We supply pattern shops, furniture makers and boat builders that want to print large parts straight from plastic pellets.
We need an enclosed large format 3D printer for pellets, which we would sell from next year.

1. Build volume 1,700 mm long, 1,000 mm wide and 1,000 mm high, for parts of up to 60 kg.
2. It takes common pellets of 3 to 5 mm and lays at least 1.5 kg an hour. It must handle plastics that are processed at up to 380 °C.
3. The surface under the part reaches 100 °C.
4. The print head travels at 150 mm/s in both level directions.
5. With its doors shut it fits a bay of 2.5 x 2.0 m under a ceiling of 2.6 m, handles and everything else that sticks out included. It weighs no more than 600 kg.
6. A full-size part comes out level through one end. The operator can also reach the part from one long side.
7. Supply: a 400 V three-phase socket, IEC 60309, 32 A, five pins. It draws at most 16 A a phase, since two machines may share a circuit. Compressed air comes at G1/4, and print jobs by Ethernet.
8. Opening any door stops all movement, but part and melt stay hot, so that a print of 30 hours isn't lost. Stop buttons can be reached from both open sides. The loaded print surface must not sink when the power fails. EN 60204-1 applies.
9. Volume is 40 machines a year. Parts and labour together should stay below 28,000 euros a machine, with no more than 10,000 euros of tooling in all.

The designer's answer:

## What the part and the bay ask for

The part is heavy and the head is light, so I treat them separately. The bed with its plate and heaters comes to about 80 kg, and the part adds 60 kg. The worst placing that I allow is the whole 60 kg in one quarter of the bed. With supports 1,300 x 1,920 apart, the nearest corner then carries half the part and a quarter of the bed: 294 + 196 = 490 N, say 500 N.

The head comes to about 9 kg and the bridge to 12 kg. At 2 m/s² they reach 150 mm/s within 6 mm, and that takes 42 N lengthwise and 18 N across.

## Which body moves in which direction

| Choice | Alternative | Why the alternative loses |
|---|---|---|
| Bed only sinks; head moves level | Bed slides lengthwise under a fixed portal | 1,700 travel + 1,780 bed = 3,480 mm, in a bay of 2,500 |
| Bed sinks | Gantry climbs | Both long guides would have to climb in step while the head runs on them; here they stay bolted to the frame |
| Bridge spans the width, guides 1,415 apart | Bridge spans the length, about 1,985 | Sag grows with the cube of the span: 2.8 times |
| Belts for the level axes | Ball screw 16 x 5 | 150 mm/s needs 1,800 rpm; at 1.9 m long it whips at about 540 |
| Hopper on the rear wall, pellets blown to the head | Hopper on the head | 12 litres weigh about 8 kg and nearly double the head |

## A frame without a welding fixture

A welded steel frame would need its 2 m guide faces machined after welding. At 40 a year and with 10,000 euros for tools, I use slotted 6063 profile, sawn and drilled in jigs: 80 x 80 for posts, base and gantry beams, 40 x 40 for the hood. M8 bolts run through the posts into the beams' tapped cores. Bolts for long and end beams sit 40 mm apart in height, so they don't cross inside the post. The slots then take doors, panes, rails and cabinet.

## Level axes: three modules from one set of pieces

Each module is an extruded channel with a miniature size 15 rail, an HTD 5M belt 15 wide and a closed-loop NEMA 23 stepper. A 20-tooth pulley gives 100 mm a turn, so 150 mm/s is only 90 rpm. Half the holding torque gives 0.95 N m x 2π / 0.1 m = 60 N a motor.

- Lengthwise, two motors give 120 N against 42 N.
- Across, one gives 60 N against 18 N.
- The head hangs 75 mm in front of its rail: 88 N x 0.075 m = 6.6 N m. Over two blocks on a 15 mm rail that is 220 N each, against a rating of 4.6 kN.

Drive blocks, idlers, shafts and belt clamps are the same in all three modules, which serves the cost aim.

## Lifting 140 kg at four corners

One motor with a belt round four screws would need over 6 m of belt and could never level the bed. I give each corner its own motor, and the four upper switches square the bed.

A trapezoidal screw Tr16 x 2 with a bronze nut is driven 2.5 to 1 by a 1.2 N m stepper. At a friction of 0.15 it loses about four fifths of the torque, yet half torque still gives 0.6 x 2.5 x 2π / 0.002 x 0.21 = 990 N, against 500 N. In return it holds by itself: it would run back only at a friction below 0.04, and greased bronze on steel has about 0.1. A ball screw 16 x 5 would push with 1,500 N, but 500 N turn it back with 0.4 N m, and a brake on the motor can't stop that once the belt has torn. Each motor still has a 1 N m brake, so that shaking can't creep the screws round with the power off. At 300 rpm of the motors the bed moves at 4 mm/s and takes just over four minutes for its full travel.

The screws hang from angular contact bearings, so the load stretches them and can't buckle them. Each top block hangs on four M6 screws under the gantry's end beam. With the leverage of the block, the inner pair carries about 400 N a screw.

Four M6 screws in slot nuts hold each Z arm to the bed's end beam. By friction alone, and if the guide block took none of the moment, each would need about 5.5 kN of preload, and a slip would tilt the bed under its part. So two 6 mm spring pins, 70 mm apart, lock each joint through arm, shim and beam. The outer pin carries 500 N x 185 / 70 = 1.3 kN and presses the beam's 2.5 mm wall with 88 MPa, about half the yield strength of 6063-T6.

## A hot plate that must be free to grow

At 120 °C the aluminium plate grows 1,019 mm x 23.6e-6 x 100 K = 2.4 mm toward its outermost screws. Bolted fast to the cooler frame it would bow between its screws. Its 22 screws therefore sit on wave washers in slots that point at the middle and allow 3.5 mm each way.

Six mats of 900 W heat it. At 100 °C the top loses about 2 kW, so 5.4 kW leaves 3.4 kW to warm up. The build sheets are held by magnet and peel off by a tab toward the side doors.

## Melting 1.5 kg an hour

The screw is 20 mm across with a 1.9 mm channel at its tip. Drag flow is about 1,070 mm³ a turn; with a good quarter off for flight and back pressure I count on 780. At 40 rpm that is 520 mm³/s, or 2 kg/h at 1.05 g/cm³.

The geared stepper gives 0.95 x 20 x 46/42 x 0.8 = 16.6 N m at the screw. Its shaft stands 66 mm from the barrel's axis, which leaves 4 mm between motor and shroud.

For 10 MPa of melt pressure the thrust is 314 mm² x 10 = 3.1 kN. A 51101 bearing passes it to the gear cover, where the nearer M4 screws take 1.2 kN each.

Two 450 W heaters lie on the barrel and one of 200 W round the nozzle's seat, so the nozzle doesn't freeze. A mica plate and a liquid-cooled throat keep the pellets from sticking above. The chute is 25 mm wide, five large pellets across, so they don't bridge. Below it, where the barrel begins, the screw's channel is 5.1 mm deep, only 0.1 mm more than the largest pellet: feeding is to be tested with 5 mm pellets, and if they jam, the screw needs a slimmer root.

## Materials and processes at 40 a year

| Pieces | Material | Process and what it asks |
|---|---|---|
| Frame, doors, bed frame | 6063-T6 | Sawn, drilled in jigs; straight lengths only |
| Module bodies, bridge beam | 6063-T6 | Extruded; two sections of our own, 5 m a machine |
| Z arms, sliders, blocks, feed housing | 6061-T6 | Milled; one arm, tapped from both sides, suits all corners |
| Skins, cabinet door | 5052-H32 | Laser, powder coated |
| Brackets, trays, cabinet | DC01 | Laser, folded; bends need relief |
| Shafts, gears | C45 | Turned, hobbed; gear teeth hardened |
| Barrel | Stainless 420 | Turned, hardened, ground |
| Panes | Polycarbonate 3 mm | Routed; 7 mm holes for M5 leave room to grow |
| Bar holders, pellet receiver | ASA | Printed |

Rails, trapezoidal screws, motors, belts, heaters, extruder screw, nozzle, hinges and switchgear are bought.

## Stopping without losing the print

Two relays share the work. The stop buttons and a thermal cut-out drop heat and motors. The six door switches drop only the motors, set the brakes and shut the air. Both relays wait for a reset button.

Cables, coolant tubes and pellet hose run through one drag chain along the rear wall and a second on the bridge.

## Order of assembly and service

1. Bolt up the long walls and join them by end beams and floor bearers.
2. Fit the Z drives, floor and heater boxes; slide in the bed and shim it to its arms, so the guides run unstrained. Then drill shim and beam through the two pin holes of each arm, and drive in the pins.
3. Add the modules, bridge, head and chains.
4. Lower the hood on, then fit cabinet, skins and doors.

Holes over the belt clamps let a belt be changed with bridge and head in place. With its top spacer out, a Z screw lifts 24 mm and a new belt passes under its foot.

## Check against the brief

| Target | Verdict |
|---|---|
| 1,700 x 1,000 x 1,000 mm | Met at nominal size only, with nothing to spare: these are the travels from buffer to buffer, and all of them lie over the build sheets. The buffers must move apart by the frame's tolerances before release. The last 10 mm at each end of the bed's travel, and the last 12 mm at the home end of both level axes, are run with the switches already tripped |
| 60 kg | Drive force met, 990 N against 500 N a corner; arm joints and plate sag, estimated at 0.3 mm, to be tested |
| 1.5 kg/h | 2 kg/h worked out; to be tested |
| 380 °C | Barrel heaters reach 485 °C; the nozzle's tip, estimated at 430 °C, to be tested |
| 100 °C surface | Mats run at 120 °C; to be tested at the edges |
| 150 mm/s | Met for the ramp: with the head at one side the busier lengthwise motor needs 27 N of its 60 N; the other 33 N must cover the drag of chains, hose and wipers, which is to be measured |
| Bay and ceiling | Met: 2,206 x 1,760 x 2,354 mm over handles, stop buttons and hopper |
| 600 kg | About 500 kg; to be weighed |
| Part out level | Met: 1,284 mm between the screws, 76 mm over the part. The nozzle stands level with the top of a part 1,000 mm high, so the head is parked at the far end first |
| Reach from a long side | Met: two doors over a 1,940 mm opening; the nearer one needs the left end door shut |
| 16 A a phase | Met: 13.7 A on the fullest |
| Air, socket, Ethernet | Met: G1/4 filter regulator, five-pin 32 A plug, RJ45 socket |
| Doors, stops, power failure | Provided: six door switches, a stop button on each open side, screws that hold by themselves; to be tested to EN 60204-1 |
| 28,000 and 10,000 euros | Not costed; parts, labour and dies must be priced before release. Sawn profile, shared module pieces and bought fittings serve it, the two extrusion dies count against it |

Weak spots, which stay open:

- Nothing senses a torn Z belt. Its corner stands still while the other three sink with the layers, which racks the bed and spoils the print. Each screw needs a rotation sensor that stops the others; none is in the model yet.
- The magnet sheet bears 130 °C, only 10 above the mats. Their overshoot must be measured; if it uses up the 10, a sheet for more heat is needed.
- At the near end the last 32 mm of the build area lie beyond the mats. If the surface stays under 100 °C there, the heated length must grow.
- The hopper lasts about four hours at full output. We must ask the buyer whether someone can refill it through a 30-hour print; if not, it must be larger.

design.py (build123d, millimetres) builds the pieces and their assembly, and ends with product, the parts list, where each made piece names the folder of its shop programs. Its other words: bodies: what moves as one, the first standing still; joins: how the copies of a body hold; joints: a tree, each at 0 in the pose drawn; stops: copies that meet at the end of a range; couples: gears, screws, belts and cables; cables: drawn only; order: each copy with the way it comes from, and how far; show: about six seconds of the product at work; carries: the load of its use; yearly: how many are made in a year; spec: the ratings, loads, sizes and flows of such a product; drives: what moves each axis; tools: tool points with their payload; tolerances: datums, sizes and fits that matter, by piece. Part 1 of 5:

FILE: design.py
"""Enclosed large format pellet printer, build volume 1700 x 1000 x 1000.

x runs across the open end, y along the machine. The front is the long side with doors (-x), the rear the one with the cabinet (+x)."""

import math
from collections import defaultdict
from contextlib import contextmanager

from build123d import *


# Frame
WIDTH, LENGTH, HEIGHT = 1530, 2100, 2350
CELL, SMALL_CELL = 40, 20  # grids of the slotted profiles: slot 8 and slot 6
SLOTS = {CELL: dict(mouth=8.2, lip=4.5, wide=20, floor=13.2, deep=12, core=8, corner=3), SMALL_CELL: dict(mouth=6.2, lip=1.8, wide=11.4, floor=5.8, deep=6, core=5, corner=1.5)}
BEAM = 2 * CELL
SIDE, END = WIDTH / 2, LENGTH / 2
INNER_X, INNER_Y = SIDE - BEAM, END - BEAM
SLOT_X, SLOT_Y = INNER_X + CELL / 2, INNER_Y + CELL / 2  # inner slots of posts and beams
OUTER_X, OUTER_Y = SIDE - CELL / 2, END - CELL / 2  # outer slots
UNDERSIDE, GANTRY_TOP = 30, 1570
FLOOR, GANTRY = UNDERSIDE + BEAM, GANTRY_TOP - BEAM
BASE_Z, GANTRY_Z, ROOF_Z = UNDERSIDE + CELL, GANTRY + CELL, HEIGHT - CELL / 2
POST_Z, HOOD_Z = (UNDERSIDE + GANTRY_TOP) / 2, (GANTRY_TOP + HEIGHT) / 2
REAR_RAIL_Z = 770
UPRIGHT_Y = (-80, 640)
BEARER_Y = (-700, -420, -140, 140, 420, 700)
FOOT_PLATE_T = 12
PLATE_T, CORNER_LONG, CORNER_TAB = 6, 180, 65
CORNER_HOLES = [(20, 0), (60, 0), (162, -20), (162, 20), (20, 58), (20, 90)]  # from the corner's edge and the beam's middle
STOP_AT, STOP_HOLES, STOP_CABLE, STOP_PORT = 58, [(-20, -27), (20, 27)], 125, 9
CROSS_HOLES = [(-20, -60), (20, -60), (0, -20), (0, 20), (-20, 60), (20, 60)]
ROOF_PLATE_HOLES = [(-45, 0), (45, 0), (0, -45), (0, 45)]
BRACKET_T, ROOF_ANGLE, DOOR_ANGLE = 3, dict(leg=35, wide=28, screw=28), dict(leg=20, wide=17, screw=13)

# Panes, panels and doors
PANE_T, PANE_HOLE = 3, 7  # wide holes leave the polycarbonate room to grow
PANEL_T = 1.5
FLOOR_T = 3  # a step of 800 N beside the seam gives 140 MPa
SEAM_GAP, SEAM_W, SEAM_BACK, SEAM_RIB = 2, 30, 1, (4, 30)
DOOR_GAP, HINGE_T, HINGE_H, HINGE_PITCH, END_CAP_T = 4, 6, 60, 36, 2
DOORS = {  # grid, half the opening, its foot and head, hinges and handle posts from the middle, middle rail, corner angles
    "End door": dict(cell=CELL, half=INNER_X, foot=FLOOR, head=GANTRY, hinges=(-495, 495), grip=290, middle=True, angles=True),
    "Side door": dict(cell=CELL, half=INNER_Y, foot=FLOOR, head=GANTRY, hinges=(-495, 0, 495), grip=290, middle=True, angles=False),
    "Hood door": dict(cell=SMALL_CELL, half=SIDE - CELL, foot=GANTRY_TOP, head=HEIGHT - CELL, hinges=(-250, 250), grip=168, middle=False, angles=True),
}
HANDLE_OUT, HANDLE_D = 45, 20
CATCH_FROM_EDGE, CATCH_L, CATCH_H, STRIKE_T = 70, 50, 24, 6
JAMB_L, JAMB_SCREWS = GANTRY - FLOOR - 2 * END_CAP_T, (-660, 0, 660)  # between its end caps
HOOD_PEG_D, HOOD_PEG_L, HOOD_PEG_FLATS = 4.25, 6, 1.5  # an end cap's pegs stop short of the hood door's corner screws
LEAF_T = {CELL: HINGE_T, SMALL_CELL: 4}  # under the tops of the screws

TRAVEL_X, TRAVEL_Y, TRAVEL_Z = 1700, 1000, 1000
NOZZLE = Vector(480, 700, 1390)
BED_TOP = 918

# Bed
BED_W, BED_L, BED_T = 1100, 1780, 6
MAGNET_T, BUILD_SHEET_T, BUILD_SHEET_W, BUILD_SHEET_L, BUILD_SHEETS, BED_SPACER_T = 1.5, 0.5, 1050, 586, 3, 4
TAB_W, TAB_OUT = 120, 25  # each build sheet is peeled by a tab that overhangs the bed toward the side doors
BED_UNDER = BED_TOP - BUILD_SHEET_T - MAGNET_T - BED_T
BED_Z = BED_UNDER - BED_SPACER_T - CELL
BED_RIB_Y, BED_EARTH = (-290, 290), (0, 480)
BED_SIDE_X, BED_END_Y, BED_INNER_X, ZONE_Y = (BED_W - CELL) / 2, (BED_L - CELL) / 2, 177, (-580, 0, 580)
BED_SCREWS = [(s * x, y) for s in (-1, 1) for x in (BED_INNER_X, BED_SIDE_X) for y in (-BED_END_Y, *BED_RIB_Y, BED_END_Y)] + [(s * BED_SIDE_X, y) for s in (-1, 1) for y in ZONE_Y]
BED_SLOT, BED_SLIDE, BED_RECESS, BED_ACCESS, WAVE_WASHER_T = 6, 3.5, (13, 3.5), 14, 0.5  # the slots point at the middle; at 120 C the plate grows 2.4 toward its corners
MAT_W, MAT_L, MAT_T, WOOL_T = 490, 520, 1.5, 12
ZONES = [(x, y) for y in ZONE_Y for x in (-255, 255)]

# Z drives, for the corner at +x, +y
Z_SCREW, Z_MOTOR = (650, 960), (559, 931)
Z_LEAD, Z_TEETH, Z_BELT_TEETH = 2, 40, 67  # so flat a thread holds by itself; HTD 5M bears 270 N, and a Z motor's whole torque pulls it with 94
Z_FLANGE, Z_HUB, Z_HUB_TOP, Z_SET_SCREW, Z_JOURNAL = 68, 24, 18, 14, 10  # the screw's pulley; heights from the belt's middle
Z_PLATE_T, Z_PLATE_Y, Z_MOTOR_PLATE, Z_FOOT_PLATE = 8, (892, 1004), dict(wide=100, screws=70), dict(wide=64, screws=44)
Z_THREAD = (149, 1449)
Z_FOOT_SEAT, Z_FOOT_SEAT_DEEP = 22.02, 7  # a sliding fit with room beneath: the 6900 floats as the warm posts outgrow the screw
Z_BLOCK_TOP, Z_BLOCK_H, Z_BLOCK_W, Z_BLOCK_BORE, Z_KEEPERS = 1465, 25, 65, 22, [(-18, 0), (18, 0)]
Z_BLOCK_Y, Z_SPACER_Y, Z_HANGERS = (-22, 82), 16, [(x, y - Z_SCREW[1]) for x in (-22, 22) for y in (SLOT_Y, OUTER_Y)]  # from the screw
Z_LIFT = 24  # with the top spacer out the screw rises so far, and a belt passes under its foot
ARM_H, ARM_T, ARM_ROOT_T, ARM_SCREWS, ARM_NOSE = 60, 16, 18, (465, 505), 986.5
ARM_PINS, ARM_PIN_D, ARM_PIN_L = (465, 535), 6, 26  # these lock the arm to the bed, so that the joint doesn't hang on friction
SHIM_T = 2  # nominal: each corner takes the shim of 1 to 3 that fills its gap, so the guides run unstrained
FLAG_T, FLAG_X, FLAG_SCREWS, Z_HOME_EARLY = 2, (628, 683), (635, 655), 10
NUT_D, NUT_PCD = 28, 38  # flanged nut Tr16 x 2
Z_RISE = NOZZLE.Z - BED_TOP
Z_MIDDLE = BED_Z + Z_RISE - TRAVEL_Z / 2
RAIL_15 = dict(high=15, pitch=60, hole=4.5, head=7.5, sink=5.3, top=28, gap=4.3, wide=34, long=61.4, steel=39.4, holes=(26, 26), thread=4, deep=5)
MINI_15 = dict(high=10, pitch=40, hole=3.5, head=6, sink=4.5, top=16, gap=4, wide=32, long=42, steel=27, holes=(20, 25), thread=3, deep=4)
Z_RAIL_L = 1100
Z_ENDS = {end: Z_MIDDLE + end * (TRAVEL_Z + ARM_H) / 2 for end in (-1, 1)}  # where the arm's faces end their travel
Z_STOP_W, Z_STOP_H, Z_STOP_L, Z_STOP_BOLTS, Z_BUFFER_AT, Z_SQUEEZE = 25, 50, 70, (33, 58), 39, 3
BUFFER_D, BUFFER_H, BUFFER_FLOOR = 14, 15, 5

# Belt modules: x along the travel, z toward the slider, y along the pulleys' axes
MODULE, MODULE_WEB, MODULE_LIP, MODULE_LEG = 45, 18, 42, 10
PORT_Y, PORT_Z, SIDE_HOLE_Z = 16.5, 6, 13.5
AXLE_Z, AXLE_OUT, DRIVE_BLOCK_L, IDLER_BLOCK_L, FORK, SHAFT_D, FLAT, FLAT_L = 22, 22, 50, 55, 22, 8, 0.4, 10
BEARING_FACE = 24  # from the drive pulley's middle to the outer face of each F608
PULLEY_TEETH, HTD, BELT_W, BELT_LAND, BELT_BACK = 20, 5, 15, 0.57, 1.17  # HTD 5M
PULLEY_FACE, PULLEY_W = 17, 20  # between and over the flanges
PULLEY_R = PULLEY_TEETH * HTD / math.tau
BELT_UNDER, BELT_OVER = AXLE_Z + PULLEY_R - BELT_LAND, AXLE_Z + PULLEY_R + BELT_BACK
SLIDER_L, SLIDER_W, SLIDER_TOP, GUIDE_AT = 130, 35, 55, 44
SLIDER_FOOT = MODULE_WEB + MINI_15["top"]
SLIDER_HOLES, CLAMP_HOLES, SLIDER_SINK, CLAMP_T = (46, 22), (24, 25), 4.5, 6
CLAMP_TEETH, CLAMP_GROOVE = 8, dict(wide=3, long=16, deep=2.2)  # HTD 5M
KEY_HOLE = 6.5  # over the belt clamps' screws, so that a belt is changed with bridge and head in place
UPSTAND_W, UPSTAND_H, UPSTAND_T = 66, 115, 12  # the carriage's slider backs the head
SPACER_W, SPACER_H, SPACER_BASE, SPACER_FLANGE, SPACER_RECESS, SPACER_HOLES = 44, 42, 7, 8, 1.6, (27, 15)
NEMA, NEMA_PITCH, NEMA_PILOT, NEMA_FLANGE = 57, 47.14, 38.1, 5  # NEMA 23 face
DRIVER_Z, DRIVER_PIN_H, MOTOR_PLUG_L, MOTOR_PLUG_PITCH = (-102, -76), 8, 8, 16
X_BODY, Y_BODY = (-930, 930), (-670, 625)
X_MODULE_X, X_MODULE_Z = INNER_X + MODULE / 2, GANTRY_TOP + MODULE_LEG
X_PLATES, X_HOME, Y_HOME = (-735, -245, 245, 735), -874, -550  # both switches trip 12 ahead of the buffers
MODULE_PLATE_TOP, MODULE_PLATE_SLOTS = (-14, 0, 14), [(-15, 20), (15, 20), (0, -20)]

# Bridge; y counts from the nozzle
SLIDER_Y, TRAY_Z = 22, X_MODULE_Z + SLIDER_TOP
X_RANGE, Y_RANGE = [[end * travel / 2 - pose for end in (-1, 1)] for travel, pose in ((TRAVEL_X, NOZZLE.Y + SLIDER_Y), (TRAVEL_Y, NOZZLE.X))]
TRAY_Y, TRAY_H = (-20, 155), 50
TRAY_OUT = {1: 737, -1: 740}  # the rear tray runs clear of the pellet hose and the riser sleeves
TRAY_IN, TRAY_SCREWS = {1: 560, -1: 612}, {1: (575, 610), -1: (626, 656)}
HEAD_BACK = 40
BRIDGE_Y, BRIDGE_Z = HEAD_BACK + BRACKET_T + SLIDER_TOP, TRAY_Z + BRACKET_T + MODULE / 2
BRIDGE_SLOT_Y, BRIDGE_TOP = BRIDGE_Y + MODULE / 2, BRIDGE_Z + MODULE / 2
BAR_D, BAR_WALL, BAR_L, BAR_OUT, BAR_SOCKET, HOLDER_END = 30, 2, 1080, 21, 20, 16
SHELF_Z, SHELF_T, SHELF_L, SHELF_EDGE, SHELF_WALL = 1762, 2, 2010, 695, 764
SHELF_SCREWS = (-940, -470, 0, 470, 940)
CHAIN_H, CHAIN_PITCH, CHAIN_FLOOR, CHAIN_CHEEK, CHAIN_LEG = 30, 40, 4, 4, 160
TROUGH_T, TROUGH_WALL, TROUGH_PLAY, CHAIN_EDGE = 1.5, 16, 4, 1.2
X_CHAIN = dict(wide=55, r=75, trough=-860, fixed=(230, 530), moving=(795, 868))  # the trough's tail and the two ends, from the middle of the bend
Y_CHAIN = dict(wide=45, r=100, trough=-560, fixed=(175, 250), moving=(495, 544))
X_CHAIN_AT, Y_CHAIN_X = (730, -70), -80
CHAIN_POST_X, CHAIN_POST_Y, CHAIN_POST_W, CHAIN_POST_T, CHAIN_POST_SCREWS = 682, 98, 90, 4, [(708, 94), (708, 130)]
RISER_X, RISER_Y, RISER_D, RISER_L = 747, (540, 560, 580), 11, 290  # cable ways from the cabinet up to the shelf
BRACKET_W = 110
LAMP_L = 400

# Pellet head
BARREL_Z, BARREL_D, BARREL_BORE, NOZZLE_THREAD, FINE = (25, 307), 32, 20, 24, 1.5
COLLAR_D, COLLAR_Z, COLLAR_FLATS, SPANNER_FLATS, SPANNER_H = 40, 301, 34, 30, 10
SPIGOT_D, SPIGOT_TOP, SPIGOT_PLAY, SPIGOT_LEAD, COLLAR_R = 22, 314, 0.03, 0.3, 1.2
FLANGE_Z, FLANGE_T, FLANGE_HOLES, OCTAGON, OCTAGON_FLAT = 291, 15, (42, 42), 66, 40
HOUSING_Z, COVER_TOP, BOSS_TOP = (310, 390), 412, 432
GEAR_MODULE, PINION_TEETH, WHEEL_TEETH, GEAR_Z, BACKLASH = 1.5, 42, 46, (392, 404), 0.1  # both gears have induction-hardened teeth
MOTOR_X = -GEAR_MODULE * (PINION_TEETH + WHEEL_TEETH) / 2
SHANK_D, HUB_D, HUB_TOP, PIN_Z, KEY_W, KEYWAY_TO = 12, 24, 414, 409, 4, 7.8
COVER_DEPTHS = (19, 33, 38.5, 39)  # rooms for the gears, the thrust bearing, the 6801 bearing and its inner ring
END_WASHER_T, SHAFT_END, SLIP = 1.5, GEAR_Z[1] - 0.2, 0.02
NOZZLE_SEAT = (15, 18)  # depths of thread and bore
GEARBOX_Z, GEARBOX_PCD, GEARBOX_PILOT, GEARBOX_ROOM = 378, 43, 32, 54
GEARBOX_RATIO, GEARBOX_FOOT, CARRIER_Z, SUN_L = 20, HOUSING_Z[0] - 2, GEARBOX_Z - 25, 10
INLET, INLET_EAR, THROAT_Z, SENSOR_AT = (-34, -42), 26, 325, (0, -33, 24)
CHUTE_D, CHUTE_L, CHUTE_SLOPE = 25, 100, 48  # as wide as five pellets of 5, so that they don't bridge
JACKET_PORTS, JACKET_Y, JACKET_Z, HEAD_EARTH = [(-30, -64), (22, -40)], 17, 336, (40, -15, 365)
COVER_SCREWS = [(x, y) for x in (-97, 31) for y in (-31, 31)]
COVER_DOWELS, DOWEL_D, DOWEL_L, DOWEL_IN = [(-34, 33), (-10, -56)], 4, 12, 7
DOWEL_HOLES = {"Feed housing": DOWEL_D - 0.02, "Gear cover": DOWEL_D + 0.03}  # tight in the one, sliding in the other
HEAD_SCREWS = [(x, z) for x in (-25, 25) for z in (330, 375)]
HEATER_Z, HEATER_H, HEATER_LUG = (110, 195), 75, 12
NOZZLE_HEATER_Z, NOZZLE_HEATER_H = BARREL_Z[0] + SPANNER_H + 1, 20  # the third zone lies round the nozzle's seat
RING_BORE, RING_SLOT = 46, 26  # shroud ring and blower ring clear that heater's lagging and lugs
SHROUD_T, SHROUD_FOOT, SHROUD_TOP, SHROUD_RING_T, SHROUD_SCREW_X = 1, 40, 304, 10, 10
SHROUD_SCREW_Z = (SHROUD_FOOT + SHROUD_RING_T / 2, SHROUD_TOP - SHROUD_RING_T / 2)
HEATER_D, LAGGING_T, LAGGING_SLOT, LEAD_BUSH_Z, LEAD_BUSH_D = 40, 10, 22, (97, 172, 247), 10
PETAL_T, PETAL_ROOT, PETAL_ANGLE, PETAL_D, PETAL_MID, BLOWER_EAR, PETALS = 3, 46, 60, 62, 36, 25, (45, 135, 225, 315)
PROBE_X, PROBE_PITCH = -68, 18
TOOL_BOARD_Z, TOOL_BOARD_HOLES = 430, (56, 44)

# Electrics; the cabinet's x runs along the machine, its y up
BOX_Y = [s * y for s in (-1, 1) for y in (775, 570, 365)[::-s]]
BOX_X, BOX_W, BOX_L, BOX_H, BOX_T, BOX_LIP, BOX_FOOT = 648, 146, 150, 188, 2, 22, 88
CUT_OUT = (92, 45)  # IEC 61554, for a 96 x 48 instrument
CUT_OUT_OVER = 0.4  # cut larger by so much: the powder coat leaves the opening within the standard's plus tolerance
BOX_BOOTS, BOOT_HOLE, BOX_RELAY_Z, ZONE_FEED_D = [(-38, 135), (38, 145)], 20, 55, 8
ZONE_BUS_D, ZONE_BUS_OFF = 4, 6.3
CABINET_Y, CABINET_Z = sum(UPRIGHT_Y) / 2, (REAR_RAIL_Z + CELL + GANTRY) / 2
CABINET_W, CABINET_H, CABINET_D, CABINET_T, CABINET_LIP = 632, 672, 90, 2, 38
CABINET_SCREWS, LID_T, LID_H, LID_SEAM = (680, 400), 3, 676, (235, 237)  # left of the seam is the door, right of it the fixed panel that takes the mains
PANEL_SCREWS = [(CABINET_SCREWS[0] / 2, y) for y in (-300, -100, 100, 300)]
LID_AXIS, LID_HINGES, LID_OPENS = (DOOR_GAP + CELL - CABINET_SCREWS[0]) / 2, (-270, 270), 120
LATCH, LATCH_FLATS, RESET, RESET_DEPTH, RESET_TABS, BUSH_D = (205, 0), 20, (292, 45), 30, (-5.5, 0, 5.5), 22
SUPPLIES, SUPPLY_HOLES, SUPPLY_STRIP = [(-170, -230), (-170, -90)], (150, 50), 99
RELAYS, RELAY_PITCH, RELAY_POSTS = [(85, -60), (140, -60), (195, -60)], 47.6, (44, 26)
CONTROLLER, CONTROLLER_HOLES = (-170, 190), (130, 124)
INTERLOCK, INTERLOCK_SIZE, INTERLOCK_HOLES = (60, 190), (100, 70), (90, 60)
INTERLOCK_TERMINALS = {"24 V": (-26, 28.5), "RELEASE": (32, 28.5), "STATUS": (-30, -28.5), "VALVE": (-4, -28.5), "FEED": (8, -28.5), "BRAKES": (20, -28.5)}
STANDOFF_H, STANDOFF_D, BOARD_T = 10, 4.2, 1.6
DIN_L, DIN_PITCH, DIN_ROWS = 350, 330, 66
DIN_SIZES = {  # width, poles, height
    "Mains terminals": (50, 5, 50), "Circuit breaker": (72, 4, 68), "Contactor": (54, 4, 68), "Mains fuses": (40, 5, 60),
    "Logic fuses": (48, 6, 60), "Thermal cut-out": (22.5, 3, 80), "Safety relay": (22.5, 3, 80), "Motor terminals": (40, 5, 50),
}
DIN_RAILS = {  # the middle of each rail and its devices from the left: mains below, 24 and 48 V above
    (115, -220): ("Mains fuses", "Contactor", "Contactor", "Circuit breaker", "Mains terminals"),
    (-130, 45): ("Logic fuses", "Thermal cut-out", "Safety relay", "Safety relay", "Contactor", "Contactor", "Motor terminals"),
}
GROMMETS, GROMMET_HOLE, LEAD_HOLE = [(0, -120), (110, 60), (200, 60)], 40, 10
SCREEN, SCREEN_HOLES = (-150, 200), (150, 90)
MAIN_SWITCH, SWITCH_HOLES = (276, -60), (48, 48)
FAN, FAN_HOLES, VENT_L, VENT_W = (-170, -160), (71.5, 71.5), 58, 4
MAINS_IN, NETWORK = (276, -300), (292, 0)
EARTH_STUD, LID_EARTH, PANEL_EARTH, BOX_EARTH_Z, FRAME_EARTH_Z = (280, -130), (-240, -50), (290, -200), 105, 1100
EARTH_BAR, EARTH_WAYS, EARTH_PITCH, EARTH_BAR_SCREWS = (140, -150), 12, 10, 136
FEED_Y, HOPPER_Z, HOPPER_HOLES = 825, 1380, (330, 120)
AIR_VALVE, VALVE_LEAD, REGULATOR, AIR_PITCH = (735, 850), (694, 890), (900, 850), 30
HOSE_D, HOSE_PORT, HOSE_X, VENTURI_DROP = 18, 20.5, 749.5, 392
COOLER_Z, COOLER_H, COOLER_PITCH, COOLANT_Y, COOLANT_D = 1250, 250, 270, (695, 715), 6

PITCH = {3: 0.5, 4: 0.7, 5: 0.8, 6: 1, 8: 1.25, 12: 1.75, 24: FINE}
REAM_STOCK, REAM_RUN_OUT, SEAT_GRIP = 0.2, 1.5, 0.02
CLEAR = {3: 3.4, 4: 4.5, 5: 5.5, 6: 6.6, 8: 9}
X, Y, Z = Vector(1, 0, 0), Vector(0, 1, 0), Vector(0, 0, 1)
BOTH = (-1, 1)
UP, DOWN = (Align.CENTER, Align.CENTER, Align.MIN), (Align.CENTER, Align.CENTER, Align.MAX)
CUT = Mode.SUBTRACT


# ---------------------------------------------------------------- features


def at(point, out=Z, along=None):
    """A place whose z points out of a face, and whose x runs along it."""
    return Location(Plane(Vector(point), along or (Y if abs(out.X) > 0.9 else X), out))


def grid(size, middle=(0, 0)):
    return [(middle[0] + a * size[0] / 2, middle[1] + b * size[1] / 2) for a in BOTH for b in BOTH]


def level(points, z, out=Z):
    return [at((x, y, z), out) for x, y in points]


def square_on(pcd):
    return (pcd / math.sqrt(2),) * 2


def slab(x, y, z, r=0, mode=Mode.ADD):
    """A block between the given limits, with its upright edges rounded."""
    with BuildSketch(Plane.XY.offset(min(z)), mode=Mode.PRIVATE) as plan:
        with Locations((sum(x) / 2, sum(y) / 2)):
            RectangleRounded(abs(x[1] - x[0]), abs(y[1] - y[0]), r) if r else Rectangle(abs(x[1] - x[0]), abs(y[1] - y[0]))
    extrude(plan.sketch, abs(z[1] - z[0]), mode=mode)


def span(size, middle=0):
    return (middle - size / 2, middle + size / 2)


def disc(d, z, middle=(0, 0), mode=Mode.ADD):
    with Locations((*middle, min(z))):
        Cylinder(d / 2, abs(z[1] - z[0]), align=UP, mode=mode)


def prism(points, z, r=0, mode=Mode.ADD):
    """An outline (x, y, or x, y, corner radius) drawn up between two heights."""
    with BuildSketch(Plane.XY.offset(z[0]), mode=Mode.PRIVATE) as plan:
        Polygon(*[p[:2] for p in points], align=None)
        for p in points:
            if radius := p[2] if len(p) > 2 else r:
                fillet(plan.vertices().sort_by_distance((*p[:2], 0))[0], radius)
    extrude(plan.sketch, z[1] - z[0], dir=Z, mode=mode)


def opening(spots, d, depth):
    """A round cut with a flat floor: milled, bored or cut by the laser."""
    with Locations(*spots):
        Cylinder(d / 2, depth, align=DOWN, mode=CUT)


def hole(spots, d, depth, tap=False, blind=False, sink=0, head=None, ream=False):
    """Drilled holes. sink: a countersink's diameter; head: a counterbore's diameter and depth."""
    core, deep = (d - PITCH[d], depth + 3 * PITCH[d]) if tap else (round(d - REAM_STOCK, 1), depth + REAM_RUN_OUT) if ream else (d, depth)
    mouth = [(sink / 2, 0), (d / 2, (d - sink) / 2)] if sink else [(head[0] / 2, 0), (head[0] / 2, -head[1]), (d / 2, -head[1])] if head else [(d / 2, 0)]
    floor = [*([(core / 2, -depth), (core / 2, -deep)] if tap or ream else []), (0, -deep - 0.3 * core)] if blind else [(0, -depth)]
    with BuildPart(mode=Mode.PRIVATE) as drill:
        turned([(0, 0), *mouth, (d / 2, -depth), *floor])
    with Locations(*spots):
        add(drill.part, mode=CUT)


def slots(spots, long, wide, depth):
    """Round-ended slots along each spot's x; long lies between the centres."""
    with BuildSketch(*[Plane(spot) for spot in spots], mode=Mode.PRIVATE) as plan:
        SlotCenterToCenter(long, wide)
    extrude(plan.sketch, -depth, mode=CUT)


def turned(profile, mode=Mode.ADD):
    """A profile (radius, z) revolved about z."""
    with BuildSketch(Plane.XZ, mode=Mode.PRIVATE) as half:
        Polygon(*profile, align=None)
    revolve(half.sketch, Axis.Z, mode=mode)


def fold(start, way, toward, width, t, leg, angle=90):
    """A bend of inside radius t and its leg. start: the middle of the edge on the inside face. Gives the plane of the leg's inside face."""
    along, start = way.cross(toward), Vector(start)
    edge = Face.make_rect(width, t, Plane(start - toward * t / 2, along, way))
    axis = Axis(start + toward * t, along)
    revolve(edge, axis, angle)
    after = Plane(at(start, toward, along) * Pos(0, 0, t) * Rot(angle, 0, 0) * Pos(0, 0, -t))
    extrude(edge.rotate(axis, angle), leg, dir=after.y_dir)
    return after


def panel(outline, t, screws, d=CLEAR[5], r=2, ports=()):
    """A flat piece with screw holes and larger round ports (diameter, x, y)."""
    with BuildPart() as sheet:
        prism(outline, (0, t), r)
        for port_d, x, y in ports:
            disc(port_d, (0, t), (x, y), CUT)
        if screws:
            hole(level(screws, t), d, t)
    return sheet.part


def corners(x, y):
    return [(x[0], y[0]), (x[1], y[0]), (x[1], y[1]), (x[0], y[1])]


# ---------------------------------------------------------------- slotted profiles


def cells(count, cell=CELL):
    return [(k - (count - 1) / 2) * cell for k in range(count)]


def t_slot(cell):
    """A slot that opens toward +y from y = 0."""
    s = SLOTS[cell]
    half = [(s["mouth"] / 2, 1), (s["mouth"] / 2, -s["lip"]), (s["wide"] / 2, -s["lip"]), (s["wide"] / 2, (s["wide"] - s["floor"]) / 2 - s["deep"]), (s["floor"] / 2, -s["deep"])]
    Polygon(*[(-x, y) for x, y in half], *half[::-1], align=None, mode=CUT)


def slotted_section(nx, ny, cell=CELL):
    w, h, core = nx * cell / 2, ny * cell / 2, SLOTS[cell]["core"]
    with BuildSketch(mode=Mode.PRIVATE) as section:
        RectangleRounded(2 * w, 2 * h, SLOTS[cell]["corner"])
        for turn, count, reach in ((0, nx, h), (90, ny, w), (180, nx, h), (270, ny, w)):
            with Locations(*[Rot(0, 0, turn) * Pos(c, reach) for c in cells(count, cell)]):
                t_slot(cell)
            if count == 2 and turn < 180:  # the hollow between two cores
                side = [(12, reach - 13.4), (8, reach - 9.4), (8, reach - 2.5)] if cell == CELL else [(6, reach - 7.4), (2.8, reach - 4.2), (2.8, reach - 1.8)]
                side = [(x, -y) for x, y in side[::-1]] + side
                Polygon(*side, *[(-x, -y) for x, y in side], rotation=turn, align=None, mode=CUT)
        with GridLocations(cell, cell, nx, ny):
            Circle(round(core - PITCH[core], 1) / 2, mode=CUT)
        if cell == CELL:
            with GridLocations(2 * w - 10, 2 * h - 10, 2, 2):
                Rectangle(5.6, 5.6, mode=CUT)
    return section.sketch


def profile(nx, ny, length, tapped=BOTH, bolts=(), plain=(), cell=CELL, bolt=8):
    """A sawn length along z. tapped: the ends whose cores are tapped.
    bolts: (face, across, z), through holes whose screw head sinks to the last core; plain: (face, across, z, diameter)."""
    core = SLOTS[cell]["core"]

    def mouth(face, across, z):
        return at((face.X * nx * cell / 2, across, z) if face.X else (across, face.Y * ny * cell / 2, z), face)

    with BuildPart() as bar:
        extrude(slotted_section(nx, ny, cell), length / 2, both=True)
        for end in tapped:
            hole(level([(x, y) for x in cells(nx, cell) for y in cells(ny, cell)], end * length / 2, Z * end), core, 3 * core + 1, tap=True)
        through = {(abs(face.X), across, z): (face, across, z, CLEAR[bolt]) for face, across, z in bolts}
        for face, across, z, d in [*through.values(), *plain]:
            hole([mouth(face, across, z)], d, (nx if face.X else ny) * cell)
        for face, across, z in bolts:
            hole([mouth(face, across, z)], 13.5, cell if (nx if face.X else ny) == 2 else SLOTS[cell]["lip"] + 0.5, blind=True)
    return bar.part


def corner_post(side, end):
    beams = [(face, c, z + row - POST_Z) for z in (BASE_Z, GANTRY_Z) for face, row in ((Y * end, -CELL / 2), (X * side, CELL / 2)) for c in cells(2)]
    z_stops = [(Y * end, -side * CELL / 2, z + way * bolt - POST_Z) for way, z in Z_ENDS.items() for bolt in Z_STOP_BOLTS]
    return profile(2, 2, GANTRY_TOP - UNDERSIDE, (-1,), beams + z_stops + [(Y * end, CELL / 2, REAR_RAIL_Z + c - POST_Z) for c in cells(2) if side > 0])


def make_near_front_post():
    return corner_post(-1, -1)


def make_far_front_post():
    return corner_post(-1, 1)


def make_near_rear_post():
    return corner_post(1, -1)


def make_far_rear_post():
    return corner_post(1, 1)


# Long beams lie with their z along the machine, their x outward to the rear and their y down.
def make_front_base_beam():
    return profile(2, 2, 2 * INNER_Y, bolts=[(-X, -CELL / 2, y) for y in BEARER_Y])


def make_rear_base_beam():
    return profile(2, 2, 2 * INNER_Y, bolts=[(X, -CELL / 2, y) for y in BEARER_Y] + [(Y, CELL / 2, y + c) for y in UPRIGHT_Y for c in cells(2)])


def make_front_gantry_beam():
    return profile(2, 2, 2 * INNER_Y, plain=[(-X, 0, END - STOP_CABLE, STOP_PORT)])


def make_rear_gantry_beam():
    return profile(2, 2, 2 * INNER_Y, bolts=[(-Y, CELL / 2, y + c) for y in UPRIGHT_Y for c in cells(2)], plain=[(-Y, RISER_X - SIDE + CELL, y, RISER_D) for y in RISER_Y + COOLANT_Y] + [(-Y, HOSE_X - SIDE + CELL, FEED_Y, HOSE_PORT)])


def make_base_end_beam():
    return profile(2, 2, 2 * INNER_X)


def make_gantry_end_beam():
    return profile(2, 2, 2 * INNER_X, plain=[(X, 0, SIDE - STOP_CABLE, STOP_PORT)])


def make_far_base_beam():
    return profile(2, 2, 2 * INNER_X, bolts=[(-Y, CELL / 2, c) for c in cells(2)])


def make_far_gantry_beam():
    return profile(2, 2, 2 * INNER_X, bolts=[(Y, CELL / 2, c) for c in cells(2)])


def make_far_upright():
    return profile(2, 1, GANTRY - FLOOR)


def make_rear_rail():
    return profile(1, 2, 2 * INNER_Y)


def make_lower_upright():
    return profile(1, 2, REAR_RAIL_Z - CELL - FLOOR)


def make_upper_upright():
    return profile(1, 2, GANTRY - REAR_RAIL_Z - CELL)


def make_floor_bearer():
    return profile(1, 1, 2 * INNER_X)


def make_door_jamb():
    return profile(1, 1, JAMB_L, (), [(-Y, 0, z) for z in JAMB_SCREWS], bolt=6)


def make_hood_post():
    return profile(1, 1, HEIGHT - CELL - GANTRY_TOP)


def make_roof_side_beam():
    return profile(1, 1, LENGTH - BEAM, bolts=[(X * s, 0, 0) for s in BOTH])


def make_roof_end_beam():
    return profile(1, 1, WIDTH, (), [(X * s, 0, 0) for s in BOTH] + [(Y, 0, s * OUTER_X) for s in BOTH])


def make_roof_spine():
    return profile(1, 1, LENGTH - BEAM)


def make_roof_rib():
    return profile(1, 1, SIDE - 1.5 * CELL)


def make_bed_end_beam():
    with BuildPart() as beam:
        add(profile(1, 2, BED_W, (), [(X, c, s * BED_SIDE_X) for c in cells(2) for s in BOTH]))
        hole([at((CELL / 2, 0, s * x), X) for x in ARM_PINS for s in BOTH], ARM_PIN_D, 8)  # through the outer wall, drilled with the arms in place
    return beam.part


def make_bed_side_beam():
    return profile(1, 2, BED_L - BEAM, bolts=[(X, c, y) for y in BED_RIB_Y for c in cells(2)])


def make_bed_rib():
    return profile(1, 2, BED_W - BEAM)


# ---------------------------------------------------------------- plates, panels and panes


def make_foot_plate():
    with BuildPart() as plate:
        slab(span(BEAM), span(BEAM), (0, FOOT_PLATE_T), 5)
        hole(level(grid((CELL, CELL)), FOOT_PLATE_T), CLEAR[8], FOOT_PLATE_T, sink=17.9)
        hole(level([(0, 0)], FOOT_PLATE_T), 12, FOOT_PLATE_T, tap=True)
    return plate.part


def corner_plate(hand):
    """Ties post, gantry beam and hood post; two of the eight carry a stop button."""
    outline = [(0, -CELL), (CORNER_LONG, -CELL), (CORNER_LONG, CELL), (CELL, CELL), (CELL, CELL + CORNER_TAB), (0, CELL + CORNER_TAB)]
    with BuildPart() as plate:
        prism([(hand * x, y) for x, y in outline], (0, PLATE_T), 3)
        disc(STOP_PORT, (0, PLATE_T), (hand * STOP_CABLE, 0), CUT)
        hole(level([(hand * x, y) for x, y in CORNER_HOLES], PLATE_T), CLEAR[6], PLATE_T, sink=13.4)
        hole(level([(hand * STOP_AT + x, y) for x, y in STOP_HOLES], PLATE_T), 4, PLATE_T, tap=True)
    return plate.part


def make_left_corner_plate():
    return corner_plate(1)


def make_right_corner_plate():
    return corner_plate(-1)


def make_cross_plate():
    return panel(corners(span(76), span(156)), BRACKET_T, CROSS_HOLES, r=8)


def make_roof_plate():
    return panel([(-60, -18), (-18, -60), (18, -60), (60, -18), (60, 18), (18, 60), (-18, 60), (-60, 18)], BRACKET_T, ROOF_PLATE_HOLES, r=5)


def make_module_plate():
    top = X_MODULE_Z + SIDE_HOLE_Z - GANTRY_Z
    outline = [(-10, -33), (10, -33), (26, -15), (26, top + 11), (-26, top + 11), (-26, -15)]
    return panel(outline, BRACKET_T, MODULE_PLATE_SLOTS + [(x, top) for x in MODULE_PLATE_TOP], r=10)


def hood_edge(edge):
    """A hood pane's outer edge, stepped round the corner plate."""
    steps = [(edge - CORNER_LONG - 2, GANTRY, GANTRY_TOP + 2), (edge - CELL - 2, GANTRY_TOP + 2, GANTRY_TOP + CORNER_TAB + 2), (edge, GANTRY_TOP + CORNER_TAB + 2, HEIGHT)]
    return [(x, z) for x, *heights in steps for z in heights]


# Each skin: its outline and its screws (x, y, whether the slot under it runs along y).
SKINS = {
    "Hood pane": (
        [(SEAM_GAP / 2, GANTRY), *hood_edge(END), (SEAM_GAP / 2, HEIGHT)],
        [(25, GANTRY_Z - 20, 0), (25, GANTRY_Z + 20, 0), (640, GANTRY_Z - 20, 0), (25, ROOF_Z, 0), (520, ROOF_Z, 0), (OUTER_Y, 2270, 1), (OUTER_Y, 1700, 1)]),
    "Far hood pane": (
        [(s * x, z) for s in BOTH for x, z in hood_edge(SIDE)[::s]],
        [(0, GANTRY_Z + 20, 0), *[(s * x, z, upright) for s in BOTH for x, z, upright in ((400, ROOF_Z, 0), (OUTER_X, 2270, 1), (OUTER_X, 1700, 1))]]),
    "Far window": (corners((1, SIDE), (FLOOR + 1, GANTRY - 1)), [(x, z, 1) for x in (CELL / 2, SLOT_X) for z in (150, 800, 1450)]),
    "Rear window": (
        corners((-END, UPRIGHT_Y[0] - 2), (REAR_RAIL_Z + 1, GANTRY - 1)),
        [(y, z, 1) for y in (-SLOT_Y, UPRIGHT_Y[0] - 20) for z in (850, 1450)] + [(-545, REAR_RAIL_Z + 20, 0)]),
    "Rear panel": (
        corners(span(LENGTH), (UNDERSIDE, REAR_RAIL_Z - 1)),
        [(y, z, 0) for y in (-930, -310, 310, 930) for z in (BASE_Z - 20, REAR_RAIL_Z - 20)]),
    "Feed panel": (
        corners((UPRIGHT_Y[1] + 2, END), (REAR_RAIL_Z + 1, GANTRY - 1)),
        [(y, z, 1) for y in (UPRIGHT_Y[1] + 20, SLOT_Y) for z in (830, 1040)]),
    "Roof panel": (
        corners(span(WIDTH), (1, END)),
        [(s * OUTER_X, y, 1) for s in BOTH for y in (60, 520, 950)] + [(0, 60, 1), (0, 950, 1)]),
    "Floor panel": (
        [(1, -1005), (503, -1005), (503, -885), (722, -885), (722, 885), (503, 885), (503, 1005), (1, 1005)],
        [(20, y, 0) for y in (-SLOT_Y, *BEARER_Y, SLOT_Y)] + [(x, s * SLOT_Y, 0) for s in BOTH for x in (245, 470)] + [(SLOT_X, s * 230, 1) for s in BOTH]),
    "Gantry fascia": (corners(span(WIDTH - 2 * CORNER_LONG - 2), (GANTRY, GANTRY_TOP)), [(x, GANTRY_Z + c, 0) for x in (-568, 0, 568) for c in cells(2)]),
    "End plinth": (corners(span(WIDTH), (UNDERSIDE, FLOOR)), [(x, BASE_Z - 20, 0) for x in (-640, 0, 640)]),
    "Front plinth": (corners(span(LENGTH), (UNDERSIDE, FLOOR)), [(x, BASE_Z - 20, 0) for x in (-930, -310, 310, 930)]),
}
FLOOR_PORT, FLOOR_EARTH = (655, 0), (610, 60)  # for the Z motor cables and the rear panel's earth stud


def skin(name, t=PANEL_T, d=CLEAR[5], r=2, ports=()):
    outline, screws = SKINS[name]
    return panel(outline, t, [s[:2] for s in screws], d, r, ports)


def make_hood_pane():
    return skin("Hood pane", PANE_T, PANE_HOLE, 4)


def make_seam_strip():  # grips both panes' edges from beam to beam, and its rib keeps them off the X chain
    """Upright; y points outward from the panes' inner faces."""
    z = (GANTRY_TOP, HEIGHT - CELL)
    with BuildPart() as strip:
        slab(span(SEAM_W), (-SEAM_BACK, 2 * PANE_T), z)
        slab(span(SEAM_RIB[0]), (PANE_T, PANE_T + SEAM_RIB[1]), z)
        for s in BOTH:
            slab((s * SEAM_GAP / 2, s * SEAM_W), (0, PANE_T), z, mode=CUT)
    return strip.part


def make_far_hood_pane():
    return skin("Far hood pane", PANE_T, PANE_HOLE, 4)


def make_far_window():
    return skin("Far window", PANE_T, PANE_HOLE, 4)


def make_rear_window():
    return skin("Rear window", PANE_T, PANE_HOLE, 4)


def make_rear_panel():
    return skin("Rear panel")


def make_feed_panel():
    air = [(CLEAR[4], y + s * AIR_PITCH / 2, z) for y, z in (AIR_VALVE, REGULATOR) for s in BOTH]
    return skin("Feed panel", ports=air + [(LEAD_HOLE, *VALVE_LEAD), (HOSE_D + 8, FEED_Y, HOPPER_Z - VENTURI_DROP)] + [(CLEAR[5], *p) for p in grid(HOPPER_HOLES, (FEED_Y, HOPPER_Z))])


def make_roof_panel():
    return skin("Roof panel")


def make_floor_panel():
    return skin("Floor panel", FLOOR_T)


def make_rear_floor_panel():
    return skin("Floor panel", FLOOR_T, ports=[(GROMMET_HOLE, *FLOOR_PORT), (CLEAR[4], *FLOOR_EARTH)] + [(CLEAR[5], SLOT_X, y + s * BOX_FOOT) for y in BOX_Y for s in BOTH])


def make_gantry_fascia():
    return skin("Gantry fascia")


def make_end_plinth():
    return skin("End plinth")


def make_front_plinth():
    return skin("Front plinth")


# ---------------------------------------------------------------- doors: x from the hinge's axis, y along it, z outward


def door_size(kind):
    d = DOORS[kind]
    return d["half"] - 2 * DOOR_GAP, d["head"] - d["foot"] - 2 * DOOR_GAP


def door_rails(kind):
    edge = (door_size(kind)[1] - DOORS[kind]["cell"]) / 2
    return (-edge, 0, edge) if DOORS[kind]["middle"] else (-edge, edge)


def pane_screws(kind):
    return [(x, y) for x in span(door_size(kind)[0] - 180, (door_size(kind)[0] + DOOR_GAP) / 2) for y in door_rails(kind)]


def make_door_hinge_stile():
    return profile(1, 1, door_size("End door")[1], (), [(-X, 0, z) for z in door_rails("End door")])


def make_door_latch_stile():
    return profile(1, 1, door_size("End door")[1], (), [(X, 0, z) for z in door_rails("End door")] + [(Y, 0, s * DOORS["End door"]["grip"]) for s in BOTH])


def make_end_door_rail():
    return profile(1, 1, door_size("End door")[0] - 2 * CELL)


def make_side_door_rail():
    return profile(1, 1, door_size("Side door")[0] - 2 * CELL)


def hood_stile(handle):
    joints = [(X, c, z, CLEAR[5]) for z in door_rails("Hood door") for c in cells(2, SMALL_CELL)]
    return profile(1, 2, door_size("Hood door")[1], (), plain=joints + [(Y, 0, z, CLEAR[5]) for z in handle], cell=SMALL_CELL)


def make_hood_door_hinge_stile():
    return hood_stile(())


def make_hood_door_latch_stile():
    return hood_stile(span(2 * DOORS["Hood door"]["grip"]))


def make_hood_door_rail():
    return profile(1, 2, door_size("Hood door")[0] - 2 * SMALL_CELL, cell=SMALL_CELL)


def door_pane(kind):
    (w, h), d, edge = door_size(kind), DOORS[kind], DOOR_GAP / 2
    notch = d["cell"] + edge if d["cell"] == SMALL_CELL else 38
    outline = [(edge, -h / 2), (edge + w, -h / 2), (edge + w, h / 2), (edge, h / 2)]
    for y in d["hinges"][::-1]:
        low, high = span(HINGE_H + 6, y)
        outline += [(edge, high), (notch, high), (notch, low), (edge, low)]
    with BuildPart() as pane:
        prism(outline, (0, PANE_T), 4)
        hole(level(pane_screws(kind), PANE_T), PANE_HOLE, PANE_T)
        hole(level([(edge + w - d["cell"] / 2, s * d["grip"]) for s in BOTH], PANE_T), SLOTS[d["cell"]]["core"] + 2, PANE_T)
    return pane.part


def make_end_door_pane():
    return door_pane("End door")


def make_side_door_pane():
    return door_pane("Side door")


def make_hood_door_pane():
    return door_pane("Hood door")


def hinge_leaf(cell, pin):
    """One leaf of a profile hinge, lying toward +x; the frame's leaf has the outer knuckles and the pin."""
    slot, face = (DOOR_GAP + cell) / 2, LEAF_T[cell] - HINGE_T
    with BuildPart() as leaf:
        slab((0, slot + (12 if cell == CELL else 8)), span(HINGE_H), (-HINGE_T, 0), 2)
        Cylinder(HINGE_T - 0.5, HINGE_H, rotation=(90, 0, 0))
        with Locations(*[(0, y) for y in ((0,) if pin else span(HINGE_H))]):
            Box(2 * HINGE_T + 1, HINGE_H / 2 + (0.1 if pin else 0), 3 * HINGE_T, mode=CUT)
        Cylinder(3 if pin else 3.04, HINGE_H, rotation=(90, 0, 0), mode=Mode.ADD if pin else CUT)
        for y in span(HINGE_PITCH):
            disc(11.2, (face, HINGE_T), (slot, y), CUT)
        hole(level([(slot, y) for y in span(HINGE_PITCH)], face), CLEAR[5], LEAF_T[cell], sink=11.2)
    return leaf.part


def make_hinge_frame_leaf():
    return hinge_leaf(CELL, True)


def make_hinge_door_leaf():
    return hinge_leaf(CELL, False)


def make_hood_hinge_frame_leaf():
    return hinge_leaf(CELL, True)


def make_hood_hinge_door_leaf():
    return hinge_leaf(SMALL_CELL, False)


def handle(kind, d):
    grip, thread = DOORS[kind]["grip"], SLOTS[DOORS[kind]["cell"]]["core"]
    with BuildPart() as bar:
        with BuildSketch(*[Plane.XZ.offset(y) for y in span(2 * grip)]):
            Rectangle(d + 4, HANDLE_OUT, align=(Align.CENTER, Align.MIN))
            with Locations((0, HANDLE_OUT)):
                Circle(d / 2 + 2)
        extrude(amount=8, both=True)
        with Locations((0, 0, HANDLE_OUT)):
            Cylinder(d / 2, 2 * grip, rotation=(90, 0, 0))
        opening(level([(0, y) for y in span(2 * grip)], 0, -Z), thread, 22)
    return bar.part


def make_door_handle():
    return handle("End door", HANDLE_D)


def make_hood_door_handle():
    return handle("Hood door", 14)


def make_door_catch():
    with BuildPart() as catch:
        slab(span(CATCH_L), span(CELL - 2 * STRIKE_T), (0, CATCH_H), 3)
        hole([at((0, 0, CATCH_H))], CLEAR[5], CATCH_H, head=(11, CATCH_H - 3))
    return catch.part


def make_door_strike():
    with BuildPart() as strike:
        slab(span(44), span(18), (0, STRIKE_T), 3)
        hole([at((0, 0, STRIKE_T))], CLEAR[5], STRIKE_T, sink=11.2)
    return strike.part


def corner_angle(leg, wide, screw):
    """A die-cast corner angle with two webs; its legs lie along x and z."""
    with BuildPart() as bracket:
        with BuildSketch(Plane.XZ):
            Polygon((0, 0), (leg, 0), (leg, BRACKET_T), (BRACKET_T, leg), (0, leg), align=None)
        extrude(amount=wide / 2, both=True)
        slab((BRACKET_T, leg), span(wide - 5), (BRACKET_T, leg), mode=CUT)
        hole([at((screw, 0, BRACKET_T)), at((BRACKET_T, 0, screw), X)], CLEAR[5], BRACKET_T)
    return bracket.part


def make_roof_angle():
    return corner_angle(**ROOF_ANGLE)


def make_door_angle():
    return corner_angle(**DOOR_ANGLE)


def make_end_cap():
    with BuildPart() as cap:
        slab(span(CELL), span(CELL), (0, END_CAP_T), SLOTS[CELL]["corner"])
        disc(6.88, (-10, 0))  # its ribbed peg grips in the profile's core
    return cap.part


def make_hood_end_cap():
    with BuildPart() as cap:
        slab(span(SMALL_CELL), span(2 * SMALL_CELL), (0, END_CAP_T), SLOTS[SMALL_CELL]["corner"])
        for y in cells(2, SMALL_CELL):
            disc(HOOD_PEG_D, (-HOOD_PEG_L, 0), (0, y))  # ribbed pegs grip in both cores
        for s in BOTH:  # the second peg is flattened, so the cores' distance may scatter
            slab(span(SMALL_CELL), span(HOOD_PEG_D, (SMALL_CELL + s * (HOOD_PEG_FLATS + HOOD_PEG_D)) / 2), (-HOOD_PEG_L, 0), mode=CUT)
    return cap.part


def make_levelling_foot():
    with BuildPart() as foot:
        turned([(0, 0), (30, 0), (30, 3), (12, 8), (6, 8), (6, 60), (0, 60)])
        with BuildSketch(Plane.XY.offset(8)):
            RegularPolygon(7, 6, major_radius=False)
        extrude(amount=5)
    return foot.part


def make_stop_button_box():
    with BuildPart() as box:
        slab(span(68), span(68), (0, 53), 6)
        fillet(box.edges().group_by(Axis.Z)[-1], 2)
        disc(29.5, (53, 64))
        disc(16.2, (45, 64), mode=CUT)
        hole(level(STOP_HOLES, 53), CLEAR[4], 53, head=(8, 47))
    return box.part


def make_cable_sleeve():
    return ring(STOP_PORT - 1.6, STOP_PORT, BEAM + PLATE_T)


def make_stop_button():
    with BuildPart() as button:
        turned([(0, 50), (8, 50), (8, 69), (14, 69), (14, 73), (20, 75), (20, 85), (16, 90), (0, 92)])
    return button.part


# ---------------------------------------------------------------- bed and Z drives


def make_bed_plate():
    spokes = [at((x, y, BED_T), Z, Vector(x, y)) for x, y in BED_SCREWS]
    with BuildPart() as plate:
        slab(span(BED_W), span(BED_L), (0, BED_T), 5)
        slots(spokes, 2 * BED_SLIDE, BED_SLOT, BED_T)
        slots(spokes, 2 * BED_SLIDE, *BED_RECESS)
        hole(level([BED_EARTH], 0, -Z), 4, BED_T, tap=True)
    return plate.part


def make_magnet_sheet():
    return panel(corners(span(BED_W), span(BED_L)), MAGNET_T, BED_SCREWS, BED_ACCESS, 5)


def make_build_sheet():
    tab = corners((-BUILD_SHEET_W / 2, -BED_W / 2 - TAB_OUT), span(TAB_W)[::-1])
    return panel(corners(span(BUILD_SHEET_W), span(BUILD_SHEET_L)) + tab, BUILD_SHEET_T, (), r=8)


def make_heater_mat():
    return panel(corners(span(MAT_W), span(MAT_L)), MAT_T, (), r=10)


def make_bed_insulation():
    return panel(corners(span(MAT_W), span(MAT_L)), WOOL_T, (), r=10, ports=[(30, 0, 0)])


def ring(bore, outside, high):
    with BuildPart() as part:
        disc(outside, (0, high))
        disc(bore, (0, high), mode=CUT)
    return part.part


def make_bed_spacer():
    return ring(CLEAR[5], 18, BED_SPACER_T)


def make_wave_washer():  # drawn flat, as it sits
    return ring(5.3, 10, WAVE_WASHER_T)


def make_bed_shim():
    return panel(corners((ARM_SCREWS[0] - 15, ARM_SCREWS[1] + 40), span(ARM_H)), SHIM_T, [(x, y) for x in ARM_SCREWS for y in cells(2)], CLEAR[6], ports=[(ARM_PIN_D, x, 0) for x in ARM_PINS])


def make_arm_pin():
    return ring(3.6, ARM_PIN_D, ARM_PIN_L)

def make_z_arm():
    """Joins a corner of the bed to its guide block and lead nut. It is tapped from both sides, so it suits all four corners; its nose carries the flag."""
    x, root, face = Z_SCREW[0], BED_L / 2 + SHIM_T, INNER_Y - RAIL_15["top"]
    outline = [(450, root), (640, root, 20), (680, face - ARM_T, 12), (723, face - ARM_T, 1), (723, face, 1), (x + 26, face, 11), (x + 26, ARM_NOSE), (x - 26, ARM_NOSE), (x - 26, face - 2, 20), (560, root + ARM_ROOT_T, 20), (450, root + ARM_ROOT_T)]
    with BuildPart() as arm:
        prism(outline, span(ARM_H), 3)
        disc(NUT_D + 0.5, span(ARM_H), Z_SCREW, CUT)
        for s in BOTH:
            hole(level(grid(square_on(NUT_PCD), Z_SCREW), s * ARM_H / 2, Z * s), 5, 12, tap=True, blind=True)
        hole([at((x, root + ARM_ROOT_T, z), Y) for x in ARM_SCREWS for z in cells(2)], CLEAR[6], ARM_ROOT_T)
        hole([at((x, root + ARM_ROOT_T, 0), Y) for x in ARM_PINS], ARM_PIN_D, ARM_ROOT_T)
        hole([at((x, face, z), Y) for x, z in grid(RAIL_15["holes"], (SLOT_X, 0))], CLEAR[4], ARM_T)
        hole([at((x, ARM_NOSE, 0), Y) for x in FLAG_SCREWS], 4, 7.5, tap=True, blind=True)
    return arm.part


def make_z_flag():  # steel, passing 2 from the faces of both home switches
    return panel(corners(FLAG_X, span(ARM_H)), FLAG_T, [(x, 0) for x in FLAG_SCREWS], CLEAR[4])


def z_buffer_seat():
    return at((Z_BUFFER_AT, BUFFER_H, 0), -Y)


def make_z_stop():
    """Bolted through the post beyond the rail's end. x stands off the post, y runs on from the end of the travel; the arm squeezes the buffer and then meets the nose."""
    heel, throat = (Z_RAIL_L - TRAVEL_Z - ARM_H) / 2 + 1, RAIL_15["top"]
    with BuildPart() as stop:
        prism([(0, heel), (throat, heel, 7), (throat, Z_SQUEEZE), (Z_STOP_H, Z_SQUEEZE), (Z_STOP_H, Z_STOP_L), (0, Z_STOP_L)], span(Z_STOP_W), 1)
        opening([at((Z_BUFFER_AT, 0, 0), -Y)], BUFFER_D + 2, BUFFER_H)
        hole([z_buffer_seat()], 4, 8.5, tap=True, blind=True)
        hole([at((0, y, 0), -X) for y in Z_STOP_BOLTS], 8, 25, tap=True, blind=True)
    return stop.part


def make_z_top_block():  # hangs under the gantry's end beam on four screws in tension
    with BuildPart() as block:
        slab(span(Z_BLOCK_W), Z_BLOCK_Y, (-Z_BLOCK_H, 0), 3)
        disc(Z_BLOCK_BORE, (-Z_BLOCK_H, 0), mode=CUT)
        disc(bearing_seat("7001"), (Z_THREAD[1] - Z_BLOCK_TOP, 0), mode=CUT)
        chamfer(block.edges().filter_by(GeomType.CIRCLE).group_by(Axis.Z)[-1].sort_by(SortBy.RADIUS)[-1], 0.3)
        hole(level(Z_HANGERS, 0), CLEAR[6], Z_BLOCK_H)
        hole(level(Z_KEEPERS, 0), 5, 12, tap=True, blind=True)  # the flanges of two screws keep the outer rings down
    return block.part


def make_z_top_spacer():
    high = GANTRY - Z_BLOCK_TOP
    with BuildPart() as spacer:
        slab(span(Z_BLOCK_W), (Z_SPACER_Y, Z_BLOCK_Y[1]), span(high))
        hole(level(Z_HANGERS, high / 2), CLEAR[6], high)
    return spacer.part


def z_plate(size, axis_y, sink=0):
    """A plate on the base's end beam, about the axis of the motor or the screw."""
    slab(span(size["wide"]), [y - axis_y for y in Z_PLATE_Y], (0, Z_PLATE_T), 8)
    hole(level([(x, SLOT_Y - axis_y) for x in span(size["screws"])], Z_PLATE_T), CLEAR[6], Z_PLATE_T, sink=sink)


def make_z_motor_plate():  # slides along the beam's slot, 9 to free the belt and 6 to tighten it
    with BuildPart() as plate:
        z_plate(Z_MOTOR_PLATE, Z_MOTOR[1])
        disc(NEMA_PILOT + 0.4, (0, Z_PLATE_T), mode=CUT)
        hole(level(grid((NEMA_PITCH,) * 2), Z_PLATE_T), 4, Z_PLATE_T, tap=True)
    return plate.part


def make_z_foot_plate():
    with BuildPart() as plate:
        z_plate(Z_FOOT_PLATE, Z_SCREW[1], sink=13.4)  # the pulley turns over these screws
        disc(18, (0, Z_PLATE_T), mode=CUT)
        disc(Z_FOOT_SEAT, (Z_PLATE_T - Z_FOOT_SEAT_DEEP, Z_PLATE_T), mode=CUT)
    return plate.part


def make_lead_screw():
    low, high = Z_THREAD
    with BuildPart() as screw:
        turned([(0, FLOOR + 1), (4.5, FLOOR + 1), (5, FLOOR + 1.5), (5, low), (8, low), (8, high), (6, high), (6, high + 29.5), (5.5, high + 30), (0, high + 30)])
        slab((5 - FLAT, 6), span(10), (low - 7, low), mode=CUT)
    return screw.part


def make_screw_spacer():  # keeps the floating bearing in its seat
    return ring(Z_JOURNAL + 0.1, 13, 2.5)


def make_lead_nut():
    with BuildPart() as nut:
        disc(48, (-10, 0))
        slab(span(48), span(40), (-10, 0), mode=Mode.INTERSECT)
        disc(NUT_D, (0, 40))
        disc(16, (-10, 40), mode=CUT)
        hole(level(grid(square_on(NUT_PCD)), 0), CLEAR[5], 10)
    return nut.part


def make_screw_lock_nut():
    with BuildPart() as nut:
        disc(16.5, (0, 4))
        slab(span(19), span(19), (4, 12), 3)
        disc(12, (0, 12), mode=CUT)
    return nut.part


def rail_holes(size, length, every=1):
    count = int((length / 2 - 8) // (size["pitch"] * every))
    return [k * size["pitch"] * every for k in range(-count, count + 1)]


def rail_bar(size, length, play=0, mode=Mode.ADD):
    w, h = 7.5 + play, size["high"]
    half = [(w, 0), (w, 0.5 * h), (w - 1.5, 0.62 * h), (w - 1.5, 0.7 * h), (w, 0.82 * h), (w, h + play)]
    with BuildSketch(Plane.YZ, mode=Mode.PRIVATE) as section:
        Polygon(*half, *[(-y, z) for y, z in half[::-1]], align=None)
    extrude(section.sketch, length / 2, both=True, mode=mode)


def rail(size, length):
    with BuildPart() as bar:
        rail_bar(size, length)
        hole(level([(x, 0) for x in rail_holes(size, length)], size["high"]), size["hole"], size["high"], head=(size["head"], size["sink"]))
    return bar.part


def guide_block(size):
    with BuildPart() as block:
        slab(span(size["steel"]), span(size["wide"]), (size["gap"], size["top"]))
        slab(span(size["long"]), span(size["wide"] - 1), (size["gap"], size["top"] - 1))  # end caps with wipers
        rail_bar(size, size["long"], 0.05, CUT)
        opening(level(grid(size["holes"]), size["top"]), size["thread"], size["deep"])
    return block.part


def make_z_rail():
    return rail(RAIL_15, Z_RAIL_L)


def make_z_guide_block():
    return guide_block(RAIL_15)


def make_x_rail():
    return rail(MINI_15, TRAVEL_X + SLIDER_L)


def make_x_guide_block():
    return guide_block(MINI_15)


def make_y_rail():
    return rail(MINI_15, TRAVEL_Y + SLIDER_L)


def make_y_guide_block():
    return guide_block(MINI_15)


def make_end_buffer():
    with BuildPart() as buffer:
        disc(BUFFER_D, (0, BUFFER_H))
        hole([at((0, 0, BUFFER_H))], 4.2, BUFFER_H, head=(8, BUFFER_H - BUFFER_FLOOR))
    return buffer.part
